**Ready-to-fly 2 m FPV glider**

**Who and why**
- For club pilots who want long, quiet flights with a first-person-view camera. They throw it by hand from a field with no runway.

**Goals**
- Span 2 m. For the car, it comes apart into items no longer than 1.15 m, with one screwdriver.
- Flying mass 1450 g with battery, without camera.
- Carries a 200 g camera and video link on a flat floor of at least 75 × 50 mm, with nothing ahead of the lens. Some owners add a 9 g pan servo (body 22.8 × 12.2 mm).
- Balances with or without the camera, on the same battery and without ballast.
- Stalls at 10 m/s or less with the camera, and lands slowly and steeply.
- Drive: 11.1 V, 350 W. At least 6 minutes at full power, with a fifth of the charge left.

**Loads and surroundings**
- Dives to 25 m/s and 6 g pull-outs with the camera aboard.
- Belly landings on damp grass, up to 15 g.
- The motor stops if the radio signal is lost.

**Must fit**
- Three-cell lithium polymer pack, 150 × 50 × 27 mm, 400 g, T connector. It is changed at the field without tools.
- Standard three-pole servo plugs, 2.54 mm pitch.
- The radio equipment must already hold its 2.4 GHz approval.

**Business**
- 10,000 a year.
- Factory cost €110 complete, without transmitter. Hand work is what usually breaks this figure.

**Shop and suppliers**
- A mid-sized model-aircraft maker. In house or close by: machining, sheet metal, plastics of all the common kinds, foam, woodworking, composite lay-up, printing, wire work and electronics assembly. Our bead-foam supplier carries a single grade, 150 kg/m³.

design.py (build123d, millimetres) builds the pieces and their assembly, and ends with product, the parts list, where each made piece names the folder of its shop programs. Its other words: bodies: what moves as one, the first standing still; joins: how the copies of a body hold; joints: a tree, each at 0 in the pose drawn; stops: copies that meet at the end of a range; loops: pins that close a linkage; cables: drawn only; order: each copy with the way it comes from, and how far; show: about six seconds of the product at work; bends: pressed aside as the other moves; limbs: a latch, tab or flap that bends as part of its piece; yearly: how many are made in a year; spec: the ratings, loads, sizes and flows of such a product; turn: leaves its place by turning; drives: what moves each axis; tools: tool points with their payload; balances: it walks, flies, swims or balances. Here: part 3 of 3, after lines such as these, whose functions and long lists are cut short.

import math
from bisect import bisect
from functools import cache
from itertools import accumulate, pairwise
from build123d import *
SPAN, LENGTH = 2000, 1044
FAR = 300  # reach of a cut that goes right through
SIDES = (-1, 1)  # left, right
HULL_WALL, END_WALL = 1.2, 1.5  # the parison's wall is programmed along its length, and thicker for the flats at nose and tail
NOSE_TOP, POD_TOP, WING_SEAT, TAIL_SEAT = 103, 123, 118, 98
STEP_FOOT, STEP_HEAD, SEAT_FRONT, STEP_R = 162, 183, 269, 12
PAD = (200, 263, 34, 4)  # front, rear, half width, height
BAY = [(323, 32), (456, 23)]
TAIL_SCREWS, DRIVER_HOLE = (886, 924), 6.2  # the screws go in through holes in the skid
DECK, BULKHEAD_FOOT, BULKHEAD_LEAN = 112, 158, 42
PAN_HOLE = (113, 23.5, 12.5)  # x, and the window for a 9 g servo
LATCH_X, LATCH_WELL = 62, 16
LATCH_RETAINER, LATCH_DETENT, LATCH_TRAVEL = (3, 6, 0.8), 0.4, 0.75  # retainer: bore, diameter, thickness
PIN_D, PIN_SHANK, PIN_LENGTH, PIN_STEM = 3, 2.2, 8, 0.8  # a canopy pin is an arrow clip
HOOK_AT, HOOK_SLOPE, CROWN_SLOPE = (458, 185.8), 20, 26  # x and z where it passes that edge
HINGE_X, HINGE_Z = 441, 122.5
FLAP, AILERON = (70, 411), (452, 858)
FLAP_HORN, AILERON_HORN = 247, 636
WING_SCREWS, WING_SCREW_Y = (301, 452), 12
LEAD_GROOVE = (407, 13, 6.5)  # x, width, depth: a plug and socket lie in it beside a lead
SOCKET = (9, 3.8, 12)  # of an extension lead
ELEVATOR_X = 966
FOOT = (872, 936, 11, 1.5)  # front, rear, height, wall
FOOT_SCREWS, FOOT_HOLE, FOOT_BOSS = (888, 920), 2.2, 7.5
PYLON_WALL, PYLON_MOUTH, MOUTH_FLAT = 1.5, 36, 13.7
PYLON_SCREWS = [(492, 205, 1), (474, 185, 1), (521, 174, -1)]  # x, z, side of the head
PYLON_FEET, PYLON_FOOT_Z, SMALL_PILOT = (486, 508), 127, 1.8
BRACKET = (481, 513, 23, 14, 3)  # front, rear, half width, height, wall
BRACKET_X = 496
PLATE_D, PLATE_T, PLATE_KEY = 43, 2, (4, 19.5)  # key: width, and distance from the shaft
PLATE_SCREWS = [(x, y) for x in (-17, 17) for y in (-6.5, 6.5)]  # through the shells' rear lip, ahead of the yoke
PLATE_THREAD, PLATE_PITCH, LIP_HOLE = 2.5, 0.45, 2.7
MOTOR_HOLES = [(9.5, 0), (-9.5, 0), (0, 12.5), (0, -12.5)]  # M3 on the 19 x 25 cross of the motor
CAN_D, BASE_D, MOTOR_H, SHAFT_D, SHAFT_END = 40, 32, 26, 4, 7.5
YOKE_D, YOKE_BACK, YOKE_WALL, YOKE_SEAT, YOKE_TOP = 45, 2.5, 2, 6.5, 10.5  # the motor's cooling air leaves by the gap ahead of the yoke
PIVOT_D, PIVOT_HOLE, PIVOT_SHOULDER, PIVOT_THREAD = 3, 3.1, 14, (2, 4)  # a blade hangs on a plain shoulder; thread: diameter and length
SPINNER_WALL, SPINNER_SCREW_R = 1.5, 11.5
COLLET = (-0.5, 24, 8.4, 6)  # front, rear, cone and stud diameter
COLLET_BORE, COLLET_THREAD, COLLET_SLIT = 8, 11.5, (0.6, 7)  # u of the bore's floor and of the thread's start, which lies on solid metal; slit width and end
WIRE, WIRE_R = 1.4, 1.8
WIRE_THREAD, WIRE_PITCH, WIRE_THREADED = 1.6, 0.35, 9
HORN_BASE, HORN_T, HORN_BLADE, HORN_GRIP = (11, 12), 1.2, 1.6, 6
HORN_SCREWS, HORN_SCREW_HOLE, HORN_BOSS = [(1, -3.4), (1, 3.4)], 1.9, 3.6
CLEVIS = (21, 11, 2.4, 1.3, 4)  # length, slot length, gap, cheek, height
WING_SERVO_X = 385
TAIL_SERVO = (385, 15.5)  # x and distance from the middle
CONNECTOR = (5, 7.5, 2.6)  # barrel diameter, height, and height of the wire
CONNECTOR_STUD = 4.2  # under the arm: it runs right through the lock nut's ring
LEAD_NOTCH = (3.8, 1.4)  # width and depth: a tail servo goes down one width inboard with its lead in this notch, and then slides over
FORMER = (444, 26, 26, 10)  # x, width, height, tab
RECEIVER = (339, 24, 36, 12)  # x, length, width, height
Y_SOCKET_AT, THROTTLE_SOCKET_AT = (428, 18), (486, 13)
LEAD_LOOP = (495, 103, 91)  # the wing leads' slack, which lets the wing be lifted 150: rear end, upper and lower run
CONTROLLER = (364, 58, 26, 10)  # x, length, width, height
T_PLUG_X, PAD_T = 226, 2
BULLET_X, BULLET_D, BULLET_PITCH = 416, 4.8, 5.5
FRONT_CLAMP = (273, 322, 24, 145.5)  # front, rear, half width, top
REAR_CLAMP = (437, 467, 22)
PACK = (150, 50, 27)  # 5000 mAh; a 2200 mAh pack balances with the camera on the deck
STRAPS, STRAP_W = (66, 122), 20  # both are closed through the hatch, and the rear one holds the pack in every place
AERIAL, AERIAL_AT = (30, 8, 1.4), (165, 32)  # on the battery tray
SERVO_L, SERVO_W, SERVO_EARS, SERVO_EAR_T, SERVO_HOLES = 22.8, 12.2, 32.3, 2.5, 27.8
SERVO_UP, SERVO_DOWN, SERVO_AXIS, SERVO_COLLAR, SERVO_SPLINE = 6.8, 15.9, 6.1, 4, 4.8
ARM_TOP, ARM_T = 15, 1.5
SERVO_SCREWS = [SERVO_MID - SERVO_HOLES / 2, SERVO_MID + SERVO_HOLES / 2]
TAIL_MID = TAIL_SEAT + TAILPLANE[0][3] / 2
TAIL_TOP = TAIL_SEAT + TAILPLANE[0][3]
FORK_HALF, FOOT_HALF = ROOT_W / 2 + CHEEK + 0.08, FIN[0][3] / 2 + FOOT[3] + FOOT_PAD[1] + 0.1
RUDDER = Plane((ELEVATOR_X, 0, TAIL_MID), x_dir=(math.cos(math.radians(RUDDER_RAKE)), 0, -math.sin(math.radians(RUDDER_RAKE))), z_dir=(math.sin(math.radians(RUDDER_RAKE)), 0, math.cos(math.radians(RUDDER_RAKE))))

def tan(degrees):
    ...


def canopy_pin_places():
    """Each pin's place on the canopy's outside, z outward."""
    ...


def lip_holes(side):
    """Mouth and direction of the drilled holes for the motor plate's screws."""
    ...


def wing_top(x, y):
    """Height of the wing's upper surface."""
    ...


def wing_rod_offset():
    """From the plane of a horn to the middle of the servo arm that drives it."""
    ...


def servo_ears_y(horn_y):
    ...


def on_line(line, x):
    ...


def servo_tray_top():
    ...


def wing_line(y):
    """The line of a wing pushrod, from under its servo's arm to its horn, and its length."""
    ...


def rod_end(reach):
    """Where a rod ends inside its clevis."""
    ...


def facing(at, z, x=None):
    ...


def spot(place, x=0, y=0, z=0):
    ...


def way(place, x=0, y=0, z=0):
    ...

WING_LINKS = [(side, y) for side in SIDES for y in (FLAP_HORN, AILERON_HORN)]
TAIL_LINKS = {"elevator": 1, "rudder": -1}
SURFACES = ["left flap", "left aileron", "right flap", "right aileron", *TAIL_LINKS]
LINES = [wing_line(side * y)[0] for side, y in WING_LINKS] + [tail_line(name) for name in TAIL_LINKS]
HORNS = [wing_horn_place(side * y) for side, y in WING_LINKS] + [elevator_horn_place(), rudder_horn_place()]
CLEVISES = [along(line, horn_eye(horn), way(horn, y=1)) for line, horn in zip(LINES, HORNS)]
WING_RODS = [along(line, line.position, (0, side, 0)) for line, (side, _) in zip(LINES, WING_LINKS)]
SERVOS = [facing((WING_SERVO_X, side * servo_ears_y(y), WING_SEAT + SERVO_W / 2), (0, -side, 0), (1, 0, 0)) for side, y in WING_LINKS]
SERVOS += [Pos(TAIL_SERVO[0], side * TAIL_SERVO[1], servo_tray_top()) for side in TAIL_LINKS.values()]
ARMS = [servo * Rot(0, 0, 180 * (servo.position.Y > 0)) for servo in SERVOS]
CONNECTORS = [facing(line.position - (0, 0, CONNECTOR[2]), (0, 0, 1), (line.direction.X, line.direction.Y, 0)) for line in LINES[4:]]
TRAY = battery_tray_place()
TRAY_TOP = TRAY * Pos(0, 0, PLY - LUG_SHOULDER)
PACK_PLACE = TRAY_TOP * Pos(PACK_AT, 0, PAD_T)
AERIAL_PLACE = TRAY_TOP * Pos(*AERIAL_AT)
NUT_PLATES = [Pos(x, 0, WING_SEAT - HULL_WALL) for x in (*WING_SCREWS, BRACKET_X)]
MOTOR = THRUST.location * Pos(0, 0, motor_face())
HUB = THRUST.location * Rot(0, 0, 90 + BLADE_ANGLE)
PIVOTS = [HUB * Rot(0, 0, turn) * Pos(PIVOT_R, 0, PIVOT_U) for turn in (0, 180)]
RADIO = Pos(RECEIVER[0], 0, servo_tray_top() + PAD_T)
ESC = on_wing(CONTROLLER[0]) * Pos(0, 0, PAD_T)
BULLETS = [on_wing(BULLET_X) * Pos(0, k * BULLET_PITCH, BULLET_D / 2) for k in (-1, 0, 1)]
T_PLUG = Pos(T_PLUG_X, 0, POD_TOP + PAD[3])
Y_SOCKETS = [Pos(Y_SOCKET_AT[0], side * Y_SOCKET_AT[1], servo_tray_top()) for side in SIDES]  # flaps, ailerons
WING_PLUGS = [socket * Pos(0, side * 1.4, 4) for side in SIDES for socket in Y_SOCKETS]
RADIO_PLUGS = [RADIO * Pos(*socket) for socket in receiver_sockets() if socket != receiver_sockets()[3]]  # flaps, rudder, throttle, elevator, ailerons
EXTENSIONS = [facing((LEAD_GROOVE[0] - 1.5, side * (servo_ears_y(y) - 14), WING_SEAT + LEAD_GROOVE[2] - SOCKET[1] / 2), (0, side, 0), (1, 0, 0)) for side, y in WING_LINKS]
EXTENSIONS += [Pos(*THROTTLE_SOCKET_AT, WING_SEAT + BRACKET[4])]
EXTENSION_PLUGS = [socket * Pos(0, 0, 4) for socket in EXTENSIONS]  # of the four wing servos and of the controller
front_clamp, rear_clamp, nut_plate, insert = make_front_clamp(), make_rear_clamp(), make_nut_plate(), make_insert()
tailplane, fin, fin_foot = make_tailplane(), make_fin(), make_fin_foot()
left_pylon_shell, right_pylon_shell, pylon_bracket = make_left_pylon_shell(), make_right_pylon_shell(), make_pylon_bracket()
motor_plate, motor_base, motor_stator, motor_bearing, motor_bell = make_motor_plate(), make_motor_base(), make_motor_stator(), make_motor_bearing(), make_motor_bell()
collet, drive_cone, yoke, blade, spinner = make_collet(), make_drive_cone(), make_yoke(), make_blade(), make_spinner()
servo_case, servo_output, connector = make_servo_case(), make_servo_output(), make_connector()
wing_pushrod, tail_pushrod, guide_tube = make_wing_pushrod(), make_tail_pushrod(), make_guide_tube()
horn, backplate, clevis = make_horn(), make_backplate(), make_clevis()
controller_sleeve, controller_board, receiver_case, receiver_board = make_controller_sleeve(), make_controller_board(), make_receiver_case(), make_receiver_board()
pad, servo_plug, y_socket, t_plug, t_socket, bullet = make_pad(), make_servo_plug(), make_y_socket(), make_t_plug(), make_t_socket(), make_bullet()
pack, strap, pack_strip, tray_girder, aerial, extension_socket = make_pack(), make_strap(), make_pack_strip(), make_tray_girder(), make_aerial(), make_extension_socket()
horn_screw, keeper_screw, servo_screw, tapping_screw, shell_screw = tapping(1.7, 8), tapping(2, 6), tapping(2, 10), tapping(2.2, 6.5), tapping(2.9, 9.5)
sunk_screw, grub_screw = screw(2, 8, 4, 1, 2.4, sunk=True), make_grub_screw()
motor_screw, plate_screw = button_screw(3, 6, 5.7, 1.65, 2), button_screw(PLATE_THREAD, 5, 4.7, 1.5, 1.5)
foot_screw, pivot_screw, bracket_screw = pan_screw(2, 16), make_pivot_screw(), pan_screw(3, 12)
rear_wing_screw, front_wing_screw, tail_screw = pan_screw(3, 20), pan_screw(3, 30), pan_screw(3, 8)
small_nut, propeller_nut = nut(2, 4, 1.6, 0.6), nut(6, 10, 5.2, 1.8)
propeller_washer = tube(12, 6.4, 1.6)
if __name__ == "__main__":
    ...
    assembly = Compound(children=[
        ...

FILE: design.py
        RUDDER.location * fin,  # Fin-1
        Location() * fin_foot,  # Fin foot-1
        *[Pos(x, 0, TAIL_SEAT + 4) * insert for x in TAIL_SCREWS],  # Foot insert
        *[facing((x, 0, TAIL_SEAT - END_WALL), (0, 0, -1)) * tail_screw for x in TAIL_SCREWS],  # Tail screw
        *[facing((x, -FOOT_HALF, TAIL_TOP + FOOT[2] / 2), (0, -1, 0)) * foot_screw for x in FOOT_SCREWS],  # Foot screw
        *[facing((x, FOOT_HALF, TAIL_TOP + FOOT[2] / 2), (0, 1, 0), (1, 0, 0)) * small_nut for x in FOOT_SCREWS],  # Foot nut
        *[place * servo_case for place in SERVOS],  # Servo
        *[place * servo_output for place in ARMS],  # Servo arm
        *[place * Pos(x, 0, SERVO_EAR_T) * servo_screw for place in SERVOS[4:] for x in SERVO_SCREWS],  # Servo screw
        *[place * connector for place in CONNECTORS],  # Connector
        *[place * Pos(0, 0, -ARM_T - 0.05) * Rot(180, 0, 0) * small_nut for place in CONNECTORS],  # Connector nut
        *[place * Pos(0, 0, CONNECTOR[2] + WIRE / 2 + 3) * grub_screw for place in CONNECTORS],  # Grub screw
        *[place * wing_pushrod for place in WING_RODS],  # Wing pushrod
        *[place * Pos(rod_end(0), 0, 0) * tail_pushrod for place in CLEVISES[4:]],  # Tail pushrod
        *[facing(on_line(line, FORMER[0] - 4), line.direction) * guide_tube for line in LINES[4:]],  # Guide tube
        *[place * clevis for place in CLEVISES],  # Clevis
        *[place * horn for place in HORNS],  # Horn
        *[place * Pos(0, 0, -HORN_GRIP) * backplate for place in HORNS],  # Backplate
        *[place * Pos(x, y, HORN_T) * horn_screw for place in HORNS for x, y in HORN_SCREWS],  # Horn screw
        Location() * pylon_bracket,  # Pylon bracket-1
        *[Pos(BRACKET_X, side * WING_SCREW_Y, WING_SEAT + BRACKET[4]) * bracket_screw for side in SIDES],  # Bracket screw
        Location() * left_pylon_shell,  # Left pylon shell-1
        Location() * right_pylon_shell,  # Right pylon shell-1
        *[facing((x, side * PYLON_WALL, z), (0, side, 0)) * shell_screw for x, z, side in PYLON_SCREWS],  # Shell screw
        *[facing((x, side * (BRACKET[2] + PYLON_WALL), PYLON_FOOT_Z), (0, side, 0)) * tapping_screw for side in SIDES for x in PYLON_FEET],  # Pylon screw
        MOTOR * motor_plate,  # Motor plate-1
        *[facing(at, -inward) * plate_screw for side in SIDES for at, inward in lip_holes(side)],  # Plate screw
        *[MOTOR * Pos(x, y, PLATE_T) * motor_screw for x, y in MOTOR_HOLES],  # Motor screw
        MOTOR * motor_base,  # Motor base-1
        MOTOR * motor_stator,  # Motor stator-1
        *[MOTOR * Pos(0, 0, z) * motor_bearing for z in (-4, 3 - MOTOR_H)],  # Motor bearing
        MOTOR * motor_bell,  # Motor bell-1
        HUB * collet,  # Collet-1
        HUB * drive_cone,  # Drive cone-1
        HUB * yoke,  # Yoke-1
        HUB * Pos(0, 0, YOKE_TOP) * propeller_washer,  # Propeller washer-1
        HUB * Pos(0, 0, YOKE_TOP + 1.6) * propeller_nut,  # Propeller nut-1
        *[place * blade for place in PIVOTS],  # Blade
        *[place * facing((0, FORK_HALF, 0), (0, 1, 0)) * pivot_screw for place in PIVOTS],  # Pivot screw
        *[place * facing((0, FORK_HALF - PIVOT_SHOULDER, 0), (0, -1, 0), (1, 0, 0)) * small_nut for place in PIVOTS],  # Pivot nut
        HUB * spinner,  # Spinner-1
        *[HUB * Pos(0, side * SPINNER_SCREW_R, YOKE_TOP + SPINNER_WALL) * tapping_screw for side in SIDES],  # Spinner screw
        *[place * Pos(0, 0, -PAD_T) * pad for place in (RADIO, ESC)],  # Pad
        TRAY_TOP * pack_strip,  # Pack strip-1
        RADIO * receiver_case,  # Receiver case-1
        RADIO * receiver_board,  # Receiver board-1
        AERIAL_PLACE * aerial,  # Aerial-1
        *[place * servo_plug for place in WING_PLUGS + RADIO_PLUGS + EXTENSION_PLUGS],  # Servo plug
        *[place * extension_socket for place in EXTENSIONS],  # Extension socket
        Y_SOCKETS[0] * y_socket,  # Flap Y-lead-1
        Y_SOCKETS[1] * y_socket,  # Aileron Y-lead-1
        ESC * controller_sleeve,  # Controller sleeve-1
        ESC * controller_board,  # Controller board-1
        *[place * bullet for place in BULLETS],  # Bullet pair
        T_PLUG * t_plug,  # T plug-1
        T_PLUG * t_socket,  # T socket-1
        PACK_PLACE * pack,  # Battery-1
        *[TRAY_TOP * Pos(x, 0, 0) * strap for x in STRAPS],  # Strap
    ])


def copies(name, *numbers):
    return [f"{name}-{k}" for k in numbers]


def made(folder, material, finish, **more):
    return {"folder": folder, "material": material, "finish": finish, **more}


def unit(name, material, finish, grams, **more):
    return {"bought": name, "material": material, "finish": finish, "grams": grams, **more}


def thread(male, d, pitch, start, end):
    return {"male": male, "d": d, "pitch": pitch, "from": list(start), "to": list(end)}


def put(names, source=None, travel=30, **more):
    return {"put": names if isinstance(names, list) else [names], **({"from": list(source), "travel": travel} if source else {}), **more}


def lead(d, colour, *points):
    """A cable on the airframe, through pairs of point and direction."""
    return {"d": d, "finish": f"{colour} plastic", "through": [["airframe", list(at), list(heading)] for at, heading in points]}


UP, DOWN, AFT, FORE, RIGHT, LEFT = (0, 0, 1), (0, 0, -1), (1, 0, 0), (-1, 0, 0), (0, 1, 0), (0, -1, 0)
SHAFT = way(MOTOR, z=1)
CORE = 1.1  # one core of a servo lead
FLAT, ON_EDGE = (0, CORE, 0), (0, 0, CORE)
GREY, WHITE, BLACK = "#8f9aa6 plastic", "white plastic", "black plastic"
SERVO_NAME = "hobby servo micro 9 g, plastic gears, 5 V, 0.15 N m"
MOTOR_NAME = "brushless outrunner motor 4026, 1050 rpm/V, 11.1 V 35 A, 0.3 N m continuous"
ESC_NAME = "brushless speed controller 40 A, 5 V 3 A regulator, low-voltage cut-off"
RADIO_NAME = "radio receiver 2.4 GHz, 6 channels, 5 V, with failsafe"
PADDED = [("Servo tray-1", "Receiver case-1"), ("Left wing-1", "Controller sleeve-1")]
THROWS = [(0, 35), (-20, 20), (0, 35), (-20, 20), (-20, 20), (-25, 25)]
SERVO_THROWS = [(0, 45), (-26, 26), (0, 45), (-26, 26), (-32, 32), (-40, 40)]


def surface(k):
    """A control surface: the part of its panel behind the foam hinge, with horn, backplate and screws."""
    if k <= 4:
        side, y = WING_LINKS[k - 1]
        y0, y1 = sorted(side * end for end in (FLAP if y == FLAP_HORN else AILERON))
        panel, box, at, axis = "Left wing-1" if side < 0 else "Right wing-1", [[HINGE_X, y0, WING_SEAT - 5], [HINGE_X + 60, y1, WING_SEAT + 20]], [HINGE_X, side * y, HINGE_Z], RIGHT
    elif k == 5:
        panel, box, at, axis = "Tailplane-1", [[ELEVATOR_X, -FAR, TAIL_SEAT - 5], [LENGTH, FAR, TAIL_TOP + 5]], [ELEVATOR_X, 0, TAIL_MID], RIGHT
    else:
        panel, box, at, axis = "Fin-1", [[0, -20, -60], [80, 20, 220]], list(RUDDER.origin), RUDDER.z_dir
    return {"name": SURFACES[k - 1], "of": panel, "box": box, "at": at, "axis": list(axis), "range": list(THROWS[k - 1]), "with": [f"Horn-{k}", f"Backplate-{k}", *copies("Horn screw", 2 * k - 1, 2 * k)]}


def hinge(name, on, moves, at, axis, **more):
    return {"name": name, "type": "hinge", "on": on, "moves": moves, "at": list(at), "axis": list(axis), **more}


def linkage_joints(k):
    name, line, axis = SURFACES[k - 1], LINES[k - 1], RIGHT if k <= 4 else UP
    servo = hinge(f"{name} servo", "airframe", f"{name} arm", spot(SERVOS[k - 1], z=SERVO_UP + SERVO_COLLAR - 2), axis, range=list(SERVO_THROWS[k - 1]))
    if k <= 4:
        return [servo, hinge(f"{name} link", f"{name} arm", f"{name} rod", spot(WING_RODS[k - 1], y=wing_rod_offset()), axis)]
    return [servo, hinge(f"{name} swivel", f"{name} arm", f"{name} connector", spot(CONNECTORS[k - 5], z=-ARM_T / 2), axis),
            hinge(f"{name} wire", f"{name} connector", f"{name} rod", line.position + line.direction * 10, RIGHT, range=[-1, 1], flexes=f"Tail pushrod-{k - 4}")]  # the wire bows over its free length, not at one point

def linkage_bodies(k):
    name = SURFACES[k - 1]
    if k <= 4:
        return {f"{name} arm": [f"Servo arm-{k}"], f"{name} rod": [f"Wing pushrod-{k}", f"Clevis-{k}"]}
    return {f"{name} arm": [f"Servo arm-{k}"], f"{name} connector": [f"{part}-{k - 4}" for part in ("Connector", "Connector nut", "Grub screw")], f"{name} rod": [f"Tail pushrod-{k - 4}", f"Clevis-{k}"]}


def horn_steps(k):
    """The horn slides into its open clevis from behind, which is snapped shut, and is then screwed down."""
    place = HORNS[k - 1]
    return [put(f"Horn-{k}", AFT, 50), put(f"Backplate-{k}", way(place, z=-1), 15), put(copies("Horn screw", 2 * k - 1, 2 * k), way(place, z=1), 15)]


def wing_steps(side):
    """The servos and their leads are laid in the open panel, before the skin is stuck on."""
    n = 1 if side < 0 else 2
    steps = [put("Left wing-1" if side < 0 else "Right wing-1"), put(f"@spar {n}", DOWN)]
    for k in (2 * n - 1, 2 * n):
        steps += [put([f"Servo-{k}", f"Servo arm-{k}"], DOWN), put(f"@extension {k}", DOWN)]
    steps += [put(f"Wing skin-{n}", DOWN)]
    for k in (2 * n - 1, 2 * n):
        place = WING_RODS[k - 1]
        hook = {"at": spot(place, -WIRE_R, wing_rod_offset()), "axis": way(place, z=1), "angle": -90}
        steps += [put(f"Wing pushrod-{k}", way(place, y=-1), 8, turn=hook), put(f"Clevis-{k}", LINES[k - 1].direction, 10), *horn_steps(k)]
    return steps


def servo_lead(plug, *points):
    """Three cores side by side into a plug: earth, 5 V and pulse. Each point has a direction and the step from core to core."""
    points += ((spot(plug, z=14), way(plug, z=-1), way(plug, 2.54)),)
    return [lead(CORE, colour, *[(Vector(at) + Vector(step) * k, heading) for at, heading, step in points]) for k, colour in ((-1, "brown"), (0, "red"), (1, "orange"))]


def wing_servo_lead(k):
    """From a wing servo to the plug beside it, so that it can be changed through its window. Its spare length is tucked into the groove"""
    side, y = WING_LINKS[k - 1]
    out, z = side * (servo_ears_y(y) + SERVO_DOWN - 4), EXTENSIONS[k - 1].position.Z
    return servo_lead(EXTENSION_PLUGS[k - 1], ((WING_SERVO_X + SERVO_AXIS, out, z), AFT, ON_EDGE), ((WING_SERVO_X + SERVO_AXIS + 6, out, z), AFT, ON_EDGE))


def wing_lead(k):
    """An extension along the groove to the root, down through the bay, and in a slack loop behind the servo arms to its Y-lead."""
    (side, _), socket, plug, outer = WING_LINKS[k - 1], EXTENSIONS[k - 1], WING_PLUGS[k - 1], k % 2 == 0
    x, z, inboard = LEAD_GROOVE[0] + (4.8 if outer else -1.5), socket.position.Z, (0, -side, 0)
    rear, upper, lower = LEAD_LOOP
    y, step = side * (14 if outer else 20), (0, -side * CORE, 0)
    return servo_lead(plug, (spot(socket), inboard, (CORE, 0, 0)), ((x, socket.position.Y - side * 25, z), inboard, ON_EDGE), ((x, y + side * 8, z), inboard, ON_EDGE), ((x, y, z - 9), DOWN, step),
                      ((x + 12, y, upper), AFT, step), ((rear, y, upper), AFT, step), ((rear + (upper - lower) / 2, y, (upper + lower) / 2), DOWN, step), ((rear, y, lower), FORE, step), ((plug.position.X + 14, plug.position.Y, lower + k), FORE, step))


def tail_lead(side, plug):
    x, y = TAIL_SERVO
    top = servo_tray_top()
    return servo_lead(plug, ((x + SERVO_AXIS, side * y, top - 12), AFT, FLAT), ((x + 15, side * y, top - 12), AFT, FLAT), ((x + 23, side * y, top - 2), UP, FLAT), ((x + 14, side * (y + 5), top + 24), FORE, FLAT), (spot(plug, 14, 0, 26), FORE, FLAT))


def y_lead(side, socket, plug):
    x, y = Y_SOCKET_AT
    top = servo_tray_top()
    return servo_lead(plug, (spot(socket, -5, 0, 2), FORE, FLAT), ((x - 14, side * (y + 5), top + 12), UP, FLAT), ((x - 34, side * (y + 7), top + 26), FORE, FLAT), (spot(plug, 14, side * 5, 27), FORE, FLAT))


def throttle_lead():
    """From the controller over the wing to the socket on the pylon's bracket."""
    plug = EXTENSION_PLUGS[4]
    points = [(spot(ESC, CONTROLLER[1] / 2 - 1, 10, 5.8), way(ESC, 1)), ((BULLET_X, 11, wing_top(BULLET_X, 0) + 7), AFT), (spot(plug, -22, 0, 21), (1, 0, 0.1)), (spot(plug, -8, 0, 22), AFT)]
    return servo_lead(plug, *[(*point, FLAT) for point in points])


def throttle_extension(plug):
    """From that socket down through the bracket, and forward to the receiver."""
    socket = EXTENSIONS[4]
    points = [((BRACKET_X, 0, WING_SEAT + 1), DOWN), ((BRACKET_X, 0, WING_SEAT - 6), DOWN), ((BRACKET[0], 0, WING_SEAT - 20), FORE), (spot(plug, 16, 0, 28), FORE)]
    return servo_lead(plug, (spot(socket, 0, -SOCKET[1] / 2, 2.5), LEFT, (CORE, 0, 0)), ((BRACKET_X - 6, 0, WING_SEAT + 7), AFT, FLAT), *[(*point, FLAT) for point in points])


def battery_leads(side, colour):
    y, top = side * 3, POD_TOP + PAD[3] + 4
    return [
        lead(3.5, colour, (spot(PACK_PLACE, PACK[0] / 2, y, 13), way(PACK_PLACE, 1)), (spot(PACK_PLACE, PACK[0] / 2 + 15, y, 27), UP), (spot(PACK_PLACE, PACK[0] / 2 - 4, y, 43), FORE),
             ((STEP_HEAD - 12, y, NOSE_TOP + 8), UP), ((STEP_HEAD + 9, y, top), AFT), (spot(T_PLUG, -18, y, 4), AFT)),
        lead(3.5, colour, (spot(T_PLUG, 11, y, 4), AFT), ((FRONT_CLAMP[0], y, FRONT_CLAMP[3] + 5), AFT), (spot(ESC, -CONTROLLER[1] / 2 - 1, y, 5), way(ESC, 1))),
    ]


def motor_leads(k, colour):
    bullet_, y = BULLETS[k + 1], k * 2.6
    return [
        lead(2.5, colour, (spot(ESC, CONTROLLER[1] / 2 - 1, k * BULLET_PITCH, 5.8), way(ESC, 1)), (spot(bullet_, -9), way(bullet_, 1))),
        lead(2.5, colour, (spot(bullet_, 9), way(bullet_, 1)), ((REAR_CLAMP[1], 2 * y, WING_SEAT + 22), (1, 0, 0.2)), ((BRACKET[1], y, WING_SEAT + 34), (1, 0, 0.5)),
             ((BRACKET[1] + 22, y, WING_SEAT + 54), (0.6, 0, 1)), (spot(MOTOR, y, -26, -6.5), way(MOTOR, 0, 1, 1.8)), (spot(MOTOR, y, -17.5, -1.5), way(MOTOR, 0, 1)), (spot(MOTOR, y, -BASE_D / 2, -1.5), way(MOTOR, 0, 1))),
    ]


product = {
    "name": "FPV pusher glider, 2 m span",
    "yearly": 10000,
    "balances": True,
    "pieces": {
        "Fuselage": made("fuselage", "PP", GREY),
        "Deck cover": made("deck_cover", "ABS", GREY),
        "Cover hook": made("cover_hook", "ABS", GREY),
        "Canopy": made("canopy", "PET", "#15171a plastic", flexible=True),
        "Canopy pin": unit("dome-head nylon arrow clip 3 x 8", "PA6", BLACK, 0.03),
        "Keeper": made("keeper", "PA6", WHITE),
        "Latch": made("latch", "PA6", WHITE),
        "Latch washer": unit("self-adhesive EPDM sponge washer 8 x 13 x 4", "foam", BLACK, 0.05),
        "Latch retainer": unit("rubber retaining washer 3 x 6 x 0.8", "rubber EPDM", BLACK, 0.02),
        "Battery tray": made("battery_tray", "plywood", "plywood"),
        "Tray girder": made("tray_girder", "plywood", "plywood"),
        "Servo tray": made("servo_tray", "plywood", "plywood"),
        "Tray lug": made("tray_lug", "plywood", "plywood"),
        "Servo rail": made("servo_rail", "plywood", "plywood"),
        "Former": made("former", "plywood", "plywood"),
        "Nut plate": made("nut_plate", "PA6", WHITE),
        "Left wing": made("left_wing", "foam", GREY),
        "Right wing": made("right_wing", "foam", GREY),
        "Wing skin": made("wing_skin", "PET", GREY),
        "Joiner": unit("pultruded carbon tube 10 x 8 x 500", "carbon fibre", BLACK, 22),
        "Joiner sleeve": unit("roll-wrapped carbon tube 11 x 10.1 x 310", "carbon fibre", BLACK, 7.2),
        "Spar": unit("roll-wrapped carbon tube 10 x 9 x 530", "carbon fibre", BLACK, 12.2),
        "Front clamp": made("front_clamp", "ABS", GREY),
        "Rear clamp": made("rear_clamp", "ABS", GREY),
        "Tailplane": made("tailplane", "foam", GREY),
        "Fin": made("fin", "foam", GREY),
        "Fin foot": made("fin_foot", "ABS", GREY),
        "Servo": unit(SERVO_NAME, "ABS", BLACK, 8.3),
        "Servo arm": unit(SERVO_NAME, "PA6", WHITE, 0.7),
        "Connector": unit("swivel pushrod connector, 5 mm barrel", "brass C360", "nickel", 1, threads=[thread(False, 3, 0.5, (0, 0, CONNECTOR[1]), (0, 0, CONNECTOR[2])), thread(True, 2, 0.4, (0, 0, -ARM_T), (0, 0, -ARM_T - CONNECTOR_STUD))]),
        "Wing pushrod": made("wing_pushrod", "stainless steel 304", "stainless steel", threads=[thread(True, WIRE_THREAD, WIRE_PITCH, (rod_end(wing_line(0)[1]), 0, 0), (rod_end(wing_line(0)[1]) - WIRE_THREADED, 0, 0))]),
        "Tail pushrod": made("tail_pushrod", "stainless spring steel 301", "stainless steel", flexible=True, threads=[thread(True, WIRE_THREAD, WIRE_PITCH, (0, 0, 0), (-WIRE_THREADED, 0, 0))]),
        "Guide tube": unit("pultruded carbon tube 3 x 2 x 472", "carbon fibre", BLACK, 2.9),
        "Clevis": unit("nylon snap clevis for M1.6 rod, 1.6 mm pin", "PA6", WHITE, 0.3, flexible=True, threads=[thread(False, WIRE_THREAD, WIRE_PITCH, (-CLEVIS[0], 0, 0), (1 - CLEVIS[1], 0, 0))]),
        "Horn": made("horn", "PA6", WHITE),
        "Backplate": made("backplate", "PA6", WHITE),
        "Pylon bracket": made("pylon_bracket", "PA6", WHITE),
        "Left pylon shell": made("left_pylon_shell", "PA6", GREY),  # nylon, for the motor's heat
        "Right pylon shell": made("right_pylon_shell", "PA6", GREY),
        "Motor plate": made("motor_plate", "aluminium 5052-H32", "aluminium", threads=[thread(False, PLATE_THREAD, PLATE_PITCH, (x, y, PLATE_T), (x, y, 0)) for x, y in PLATE_SCREWS]),
        "Motor base": unit(MOTOR_NAME, "aluminium 6061-T6", "black paint", 9, threads=[thread(False, 3, 0.5, (x, y, 0), (x, y, -4)) for x, y in MOTOR_HOLES]),
        "Motor stator": unit(MOTOR_NAME, "copper", "copper", 51),
        "Motor bearing": unit(MOTOR_NAME, "bearing steel 100Cr6", "steel", 1),
        "Motor bell": unit(MOTOR_NAME, "mild steel S235", "nickel", 36),
        "Collet": made("collet", "aluminium 6061-T6", "aluminium", threads=[thread(True, COLLET[3], 1, (0, 0, COLLET[1]), (0, 0, COLLET_THREAD))]),
        "Drive cone": made("drive_cone", "aluminium 6061-T6", "aluminium"),
        "Yoke": made("yoke", "PA6-GF30", BLACK),
        "Blade": made("blade", "PA6-GF30", BLACK),
        "Pivot screw": unit("shoulder screw 3 x 14, M2, 12.9", "alloy steel 42CrMo4", "blackened steel", 1.1, threads=[thread(True, PIVOT_THREAD[0], 0.4, (0, 0, -PIVOT_SHOULDER), (0, 0, -PIVOT_SHOULDER - PIVOT_THREAD[1]))]),
        "Spinner": made("spinner", "ABS", GREY),
        "Pad": unit("self-adhesive hook-and-loop pad 24 x 20", "fabric", BLACK, 0.3),
        "Pack strip": unit("self-adhesive hook-and-loop strip 230 x 20", "fabric", BLACK, 2.9),
        "Receiver case": unit(RADIO_NAME, "ABS", BLACK, 3),
        "Receiver board": unit(RADIO_NAME, "FR4", "green paint", 5),
        "Aerial": unit("self-adhesive aerial 2.4 GHz on 1.1 mm coax", "FR4", BLACK, 0.6),
        "Servo plug": unit("servo lead plug, 3 poles at 2.54, 3 A", "PA6", BLACK, 0.5),
        "Extension socket": unit("servo extension lead's socket, 3 poles at 2.54, 3 A", "PA6", BLACK, 0.5),
        "Flap Y-lead": unit("servo Y-lead, twin socket, one side reversed, 3 A", "PA6", BLACK, 2),
        "Aileron Y-lead": unit("servo Y-lead, twin socket, 3 A", "PA6", BLACK, 1),
        "Controller sleeve": unit(ESC_NAME, "PVC", "#1f4fc0 plastic", 3),
        "Controller board": unit(ESC_NAME, "FR4", "green paint", 28),
        "Bullet pair": unit("bullet connector pair 3.5 mm, 50 A, sleeved", "brass C360", BLACK, 1.2),
        "T plug": unit("T connector pair, 2 poles, 60 A", "PA6", "#c0281e plastic", 2),
        "T socket": unit("T connector pair, 2 poles, 60 A", "PA6", "#c0281e plastic", 2.5),
        "Battery": unit("lithium polymer battery 3S 11.1 V 5000 mAh 20C with balance lead", "lithium polymer", "#2b2e33 plastic", 400),
        "Strap": unit("hook-and-loop strap 20 mm", "fabric", BLACK, 3),
        **{name: {"bought": size} for size, names in {
            "TAPPING 1.7x8": ["Horn screw"],
            "TAPPING 2x6": ["Keeper screw"],
            "TAPPING 2x10": ["Servo screw"],
            "TAPPING 2.2x6.5": ["Tray screw", "Pylon screw", "Spinner screw"],
            "TAPPING 2.9x9.5": ["Shell screw"],
            "WOOD 2x8": ["Nut plate screw"],
            "ISO7045 M2x16": ["Foot screw"],
            "ISO7045 M3x12": ["Bracket screw"],
            "ISO7045 M3x20": ["Rear wing screw"],
            "ISO7045 M3x30": ["Front wing screw"],
            "ISO7045 M3x8": ["Tail screw"],
            "ISO7380 M3x6": ["Motor screw"],  # with threadlocker, like the plate screws and grub screws
            "ISO7380 M2.5x5": ["Plate screw"],
            "ISO4026 M3x3": ["Grub screw"],
            "ISO10511 M2": ["Connector nut", "Foot nut", "Pivot nut"],
            "ISO7040 M6": ["Propeller nut"],
            "ISO7089 M6": ["Propeller washer"],
            "INSERT M3x4": ["Nut plate insert", "Foot insert"],
        }.items() for name in names},
    },
    "bodies": {
        "airframe": ["Fuselage-1"],
        "latch": ["Latch-1", "Latch washer-1", "Latch retainer-1"],
        "propeller": ["Motor bell-1", "Collet-1", "Drive cone-1", "Yoke-1", "Propeller washer-1", "Propeller nut-1", "Spinner-1", *(f"{name}-{k}" for name in ("Spinner screw", "Pivot screw", "Pivot nut") for k in (1, 2))],
        "upper blade": ["Blade-1"],
        "lower blade": ["Blade-2"],
        **{name: parts for k in range(1, 7) for name, parts in linkage_bodies(k).items()},
    },
    "joins": [
        *[[f"Canopy pin-{k}", other, join] for k in range(1, 5) for other, join in (("Canopy-1", "glue"), ("Fuselage-1", "snap"))],
        *[[f"Tray lug-{k}", "Battery tray-1" if k <= 4 else "Servo tray-1", "glue"] for k in range(1, 9)],
        *[[part, "Servo tray-1", "glue"] for part in ("Former-1", *copies("Servo rail", 1, 2), "Flap Y-lead-1", "Aileron Y-lead-1")],
        *[[part, "Battery tray-1", "glue"] for part in copies("Tray girder", 1, 2)],
        ["Cover hook-1", "Deck cover-1", "glue"],
        *[[f"Guide tube-{k}", "Former-1", "glue"] for k in (1, 2)],
        *[[f"Nut plate insert-{k}", f"Nut plate-{(k + 1) // 2}", "press"] for k in range(1, 7)],  # knurled and set in hot
        *[[f"Foot insert-{k}", "Fin foot-1", "press"] for k in (1, 2)],  # knurled and set in hot
        *[[part, panel, "glue"] for n, panel in ((1, "Left wing-1"), (2, "Right wing-1")) for part in (f"Joiner sleeve-{n}", f"Spar-{n}", f"Wing skin-{n}", *copies("Servo", 2 * n - 1, 2 * n), *copies("Extension socket", 2 * n - 1, 2 * n))],
        *[[f"Spar-{n}", f"Joiner sleeve-{n}", "glue"] for n in (1, 2)],
        ["Extension socket-5", "Pylon bracket-1", "glue"],
        ["Collet-1", "Motor bell-1", "clamp"],
        ["Latch washer-1", "Latch-1", "glue"],
        ["Aerial-1", "Battery tray-1", "glue"],
        *[[f"Pad-{k}", part, "glue"] for k, pair in enumerate(PADDED, 1) for part in pair],  # a pad is two halves, each stuck to its part, which peel apart
        *[["Pack strip-1", part, "glue"] for part in ("Battery tray-1", "Battery-1")],  # likewise; the pack's half is as long as the pack
        *[[f"Servo plug-{k}", ("Aileron Y-lead-1", "Flap Y-lead-1")[k % 2] if k <= 4 else "Receiver board-1", "press"] for k in range(1, 10)],  # spring contacts grip the pins
        *[[f"Servo plug-{k + 9}", f"Extension socket-{k}", "press"] for k in range(1, 6)],
        *[[strap, part, "tie"] for strap in copies("Strap", 1, 2) for part in ("Battery-1", "Battery tray-1")],  # each closes on itself by hook and loop
    ],
    "joints": [
        hinge("propeller", "airframe", "propeller", spot(MOTOR, z=-2), way(MOTOR, z=-1)),
        *[hinge(f"{name} fold", "propeller", name, spot(pivot), way(pivot, y=-1), range=[0, 90], holds_by="load") for name, pivot in zip(("upper blade", "lower blade"), PIVOTS)],
        hinge("latch", "airframe", "latch", (LATCH_X, 0, NOSE_TOP - 1), UP, type="turn-slide", range={"turn": [0, 93], "slide": [-LATCH_TRAVEL, 0]}, after={"latch.slide": -LATCH_DETENT}, holds_by=["Latch washer-1", "Deck cover-1"]),
        *[joint for k in range(1, 7) for joint in linkage_joints(k)],
    ],
    "limbs": [surface(k) for k in range(1, 7)],
    "loops": [{"between": [f"{name} rod", name], "at": spot(place), "axis": way(place, y=1), **({"type": "ball"} if name in TAIL_LINKS else {})} for name, place in zip(SURFACES, CLEVISES)],
    "stops": [
        *[{"joint": f"{name} fold", "at": at, "between": [f"Blade-{k}", "Yoke-1"]} for k, name in ((1, "upper blade"), (2, "lower blade")) for at in (0, 90)],
        *[{"joint": "latch.turn", "at": at, "between": ["Latch-1", "Keeper-1"]} for at in (0, 93)],
        *[{"joint": "latch.slide", "at": at, "between": ["Latch-1", part]} for at, part in ((-LATCH_TRAVEL, "Deck cover-1"), (0, "Keeper-1"))],
    ],
    "bends": [[f"Tail pushrod-{k}", f"Guide tube-{k}"] for k in (1, 2)],
    "drives": [
        {"joint": "propeller", "by": ["Motor stator-1", "Motor bell-1"], "rated": 0.3, "peak": 0.32, "speed": 11650 * 6},
        *[{"joint": f"{name} servo", "by": [f"Servo-{k}", f"Servo arm-{k}"], "rated": 0.05, "peak": 0.15, "speed": 500} for k, name in enumerate(SURFACES, 1)],
    ],
    "tools": [{"on": "Deck cover-1", "at": [PAN_HOLE[0], 0, DECK], "payload_kg": 0.2}],
    # 11.1 V, 40 A: pack (100 A), T connector (60 A), 14 AWG leads, speed controller. Pulling the T plug cuts every drive.
    #   As on all such models there is no fuse, since one that blew would cut the radio. The pack is charged outside,
    #   through a balance lead that is not drawn
    # Motor: three phases from the controller, 35 A peak, 16 AWG through 3.5 mm bullets. No sensor: it is commutated
    #   by back-EMF, and braked electrically so that the blades fold.
    # 5 V, 3 A: the controller's regulator, through the throttle lead and its extension to the receiver's plug rail.
    # Servos: 0.5 A peak each, with bridge and potentiometer inside; three-core leads carry supply and pulse.
    #   Elevator and rudder plug into the receiver; flaps and ailerons have extension leads, and each pair shares a Y-lead.
    #   The wing servos lie mirrored, so the flaps' Y-lead reverses one of its two.
    # On loss of signal the receiver closes the throttle; at low voltage the controller cuts the motor only.
    "cables": [
        *battery_leads(-1, "red"),
        *battery_leads(1, "black"),
        *[cable for k, colour in ((-1, "red"), (0, "yellow"), (1, "black")) for cable in motor_leads(k, colour)],
        *throttle_lead(),
        *throttle_extension(RADIO_PLUGS[2]),
        *[core for k in range(1, 5) for core in wing_servo_lead(k) + wing_lead(k)],
        *tail_lead(-1, RADIO_PLUGS[1]),
        *tail_lead(1, RADIO_PLUGS[3]),
        *y_lead(-1, Y_SOCKETS[0], RADIO_PLUGS[0]),
        *y_lead(1, Y_SOCKETS[1], RADIO_PLUGS[4]),
        lead(CORE, "grey", (spot(RADIO, -RECEIVER[1] / 2, 12, 4), FORE), (spot(AERIAL_PLACE, 55, -8, 5), way(TRAY, -1, 0.3, -0.1)), (spot(AERIAL_PLACE, AERIAL[0] / 2, 0, 0.8), way(TRAY, -1))),
    ],
    "order": [
        put("Fuselage-1"),
        put("Keeper-1", path=[[0, 0, -2], [55, 0, 0], [0, 0, 60]]),
        put(copies("Keeper screw", 1, 2, 3, 4), UP, 15),
        {"group": "battery tray", "steps": [put("Battery tray-1"), put([*copies("Tray girder", 1, 2), *copies("Tray lug", 1, 2, 3, 4)], way(TRAY, z=-1), 15), put(["Pack strip-1", "Aerial-1"], way(TRAY, z=1), 10)]},
        put("@battery tray", turn={"at": [415, 0, -125], "axis": list(RIGHT), "angle": 9}, path=[[40, 0, 8], [0, 0, 20], [-210, 0, 11], [0, 0, 50]]),  # tail first through the hatch, then forward and down
        put(copies("Tray screw", 1, 3), LEFT, 25),
        put(copies("Tray screw", 2, 4), RIGHT, 25),
        {"group": "servo tray", "steps": [put("Servo tray-1"), put([*copies("Servo rail", 1, 2), *copies("Tray lug", 5, 6, 7, 8)], DOWN, 15)]},
        put("@servo tray", path=[[0, 0, 48], [-292, 0, 4], [0, 0, 60]]),
        put(copies("Tray screw", 5, 7), LEFT, 25),
        put(copies("Tray screw", 6, 8), RIGHT, 25),
        put("Former-1", UP, 70),
        *[step for k in (3, 2, 1) for step in (
            {"group": f"nut plate {k}", "steps": [put(f"Nut plate-{k}"), put(copies("Nut plate insert", 2 * k - 1, 2 * k), DOWN, 10)]},
            put(f"@nut plate {k}", path=[[0, 0, -2], [BAY[0][0] + 20 - NUT_PLATES[k - 1].position.X, 0, 0], [0, 0, 30]]),
            put(copies("Nut plate screw", 2 * k - 1, 2 * k), UP, 15))],
        *[step for n, (name, side) in enumerate(TAIL_LINKS.items(), 1) for step in (
            {"group": f"{name} servo", "steps": [put([f"Servo-{n + 4}", f"Servo arm-{n + 4}"]), put(f"Connector-{n}", UP, 10), put(f"Connector nut-{n}", DOWN, CONNECTOR_STUD + 0.1)]},
            put(f"@{name} servo", path=[[0, 0, 2.1], [0, -side * LEAD_NOTCH[0], 0], [0, 0, 90]]),
            put(copies("Servo screw", 2 * n - 1, 2 * n), UP, 70))],
        *[step for n in (1, 2) for step in (
            put(f"Guide tube-{n}", LINES[n + 3].direction, 530),
            put(f"Tail pushrod-{n}", LINES[n + 3].direction, 600),
            put(f"Grub screw-{n}", UP, 50),
            put(f"Clevis-{n + 4}", LINES[n + 3].direction, 30))],
        put("Pad-1", UP, 70),
        put(["Receiver case-1", "Receiver board-1"], UP, 70),
        put(["Flap Y-lead-1", "Aileron Y-lead-1"], UP, 70),
        put("Pylon bracket-1", UP),
        put(copies("Bracket screw", 1, 2), UP),
        put("Extension socket-5", UP),  # its lead's plug is passed down through the bracket to the receiver
        *[put(f"Servo plug-{k}", UP, 70) for k in range(5, 10)],
        put("Tailplane-1", UP),
        *horn_steps(5),
        {"group": "fin foot", "steps": [put("Fin foot-1"), put(copies("Foot insert", 1, 2), DOWN, 10)]},
        put("@fin foot", UP),
        put(copies("Tail screw", 1, 2), DOWN, 55),
        put("Fin-1", path=[[0, 0, 9], [220, 0, 0]]),
        put(copies("Foot screw", 1, 2), LEFT, 20),
        put(copies("Foot nut", 1, 2), RIGHT, 10),
        *horn_steps(6),
        *[{"group": f"spar {n}", "steps": [put(f"Joiner sleeve-{n}"), put(f"Spar-{n}", (0, side, 0), 70)]} for n, side in enumerate(SIDES, 1)],
        *[{"group": f"extension {k}", "steps": [put(f"Extension socket-{k}"), put(f"Servo plug-{k + 9}", way(EXTENSIONS[k - 1], z=1), 12)]} for k in range(1, 5)],
        {"group": "left panel", "steps": wing_steps(-1)},
        {"group": "right panel", "steps": wing_steps(1)},
        {"group": "wing", "steps": [put("@right panel"), put("Joiner-1", LEFT, 260), put("@left panel", LEFT, 260)]},
        *[put(f"Servo plug-{k}", UP, 70) for k in range(1, 5)],  # on their slack leads, with the wing held over the bay
        put("@wing", UP, 60),
        put(["Front clamp-1", "Rear clamp-1"], UP),
        put([*copies("Front wing screw", 1, 2), *copies("Rear wing screw", 1, 2)], UP, 40),
        put("Pad-2", UP),
        put(["Controller sleeve-1", "Controller board-1"], UP),
        put("Servo plug-14", UP),
        {"group": "motor", "steps": [put(["Motor base-1", "Motor stator-1", "Motor bell-1", *copies("Motor bearing", 1, 2)]), put("Motor plate-1", SHAFT, 20), put(copies("Motor screw", 1, 2, 3, 4), SHAFT, 15)]},
        {"group": "pylon", "steps": [put("Left pylon shell-1"), put("@motor", RIGHT, 50), put("Right pylon shell-1", RIGHT, 50), put(copies("Shell screw", 1, 2), RIGHT, 45), put("Shell screw-3", LEFT, 45), put(copies("Plate screw", 1, 2, 3, 4), SHAFT, 15)]},
        put("@pylon", UP, 60),
        put(copies("Pylon screw", 1, 2), LEFT, 20),
        put(copies("Pylon screw", 3, 4), RIGHT, 20),
        put(copies("Bullet pair", 1, 2, 3), UP),
        put("Collet-1", SHAFT),
        put("Drive cone-1", SHAFT),
        {"group": "hub", "steps": [put("Yoke-1"), *[step for k, pivot in enumerate(PIVOTS, 1) for step in (put(f"Blade-{k}", SHAFT, 15), put(f"Pivot screw-{k}", way(pivot, y=1), 20), put(f"Pivot nut-{k}", way(pivot, y=-1), 8))]]},
        put("@hub", SHAFT),
        put("Propeller washer-1", SHAFT),
        put("Propeller nut-1", SHAFT),
        put("Spinner-1", SHAFT),
        put(copies("Spinner screw", 1, 2), SHAFT),
        put("Battery-1", turn={"at": spot(PACK_PLACE, PACK[0] / 2 + 12, 0, -50), "axis": list(RIGHT), "angle": 25}, path=[[-200, 0, 200 * tan(20)]]),  # tail first through the hatch, then laid flat
        *[put(strap, in_place="wound") for strap in copies("Strap", 1, 2)],
        put(["T plug-1", "T socket-1"], UP),
        {"group": "deck cover", "steps": [put("Deck cover-1"), put("Cover hook-1", DOWN)]},
        put("@deck cover", path=[[-12, 0, 12 * tan(HOOK_SLOPE)], [-12, 0, 14], [0, 0, 80]]),
        {"group": "latch", "steps": [put("Latch-1"), put("Latch washer-1", DOWN, 12), put("Latch retainer-1", DOWN, 8)]},
        # The key leaves its place pressed down out of the notch, here on a very long arc; it is then turned a quarter, and lifted
        put("@latch", turn={"at": [LATCH_X + 500, 0, NOSE_TOP], "axis": list(LEFT), "angle": 0.05}, path=[[0, 0, -0.1], [0, 0, 30]], lead=-0.4, at=[LATCH_X, 0, NOSE_TOP]),
        put("Canopy-1", UP, 100),
        *[put(f"Canopy pin-{k}", way(place, z=1), PIN_LENGTH + 2) for k, place in enumerate(canopy_pin_places(), 1)],
    ],
    "show": [
        {"move": {"propeller": 1440, "left flap servo": 20, "right flap servo": 20}, "seconds": 1.2, "steady": True},
        {"move": {"propeller": 2880, "left flap servo": 0, "right flap servo": 0, "elevator servo": 25}, "seconds": 1, "steady": True},
        {"move": {"propeller": 4320, "left aileron servo": -24, "right aileron servo": 24, "rudder servo": 35, "elevator servo": 0}, "seconds": 1, "steady": True},
        {"move": {"propeller": 5760, "left aileron servo": 24, "right aileron servo": -24, "rudder servo": -35}, "seconds": 1.2, "steady": True},
        {"move": {"left aileron servo": 0, "right aileron servo": 0, "rudder servo": 0, "upper blade fold": 90, "lower blade fold": 90}, "seconds": 0.8},
        {"move": {"left flap servo": 44, "right flap servo": 44, "elevator servo": -25}, "seconds": 1},
    ],
    "spec": {"size": [LENGTH, SPAN, None], "grams": 1450, "volts": 11.1, "watts": 350},
}
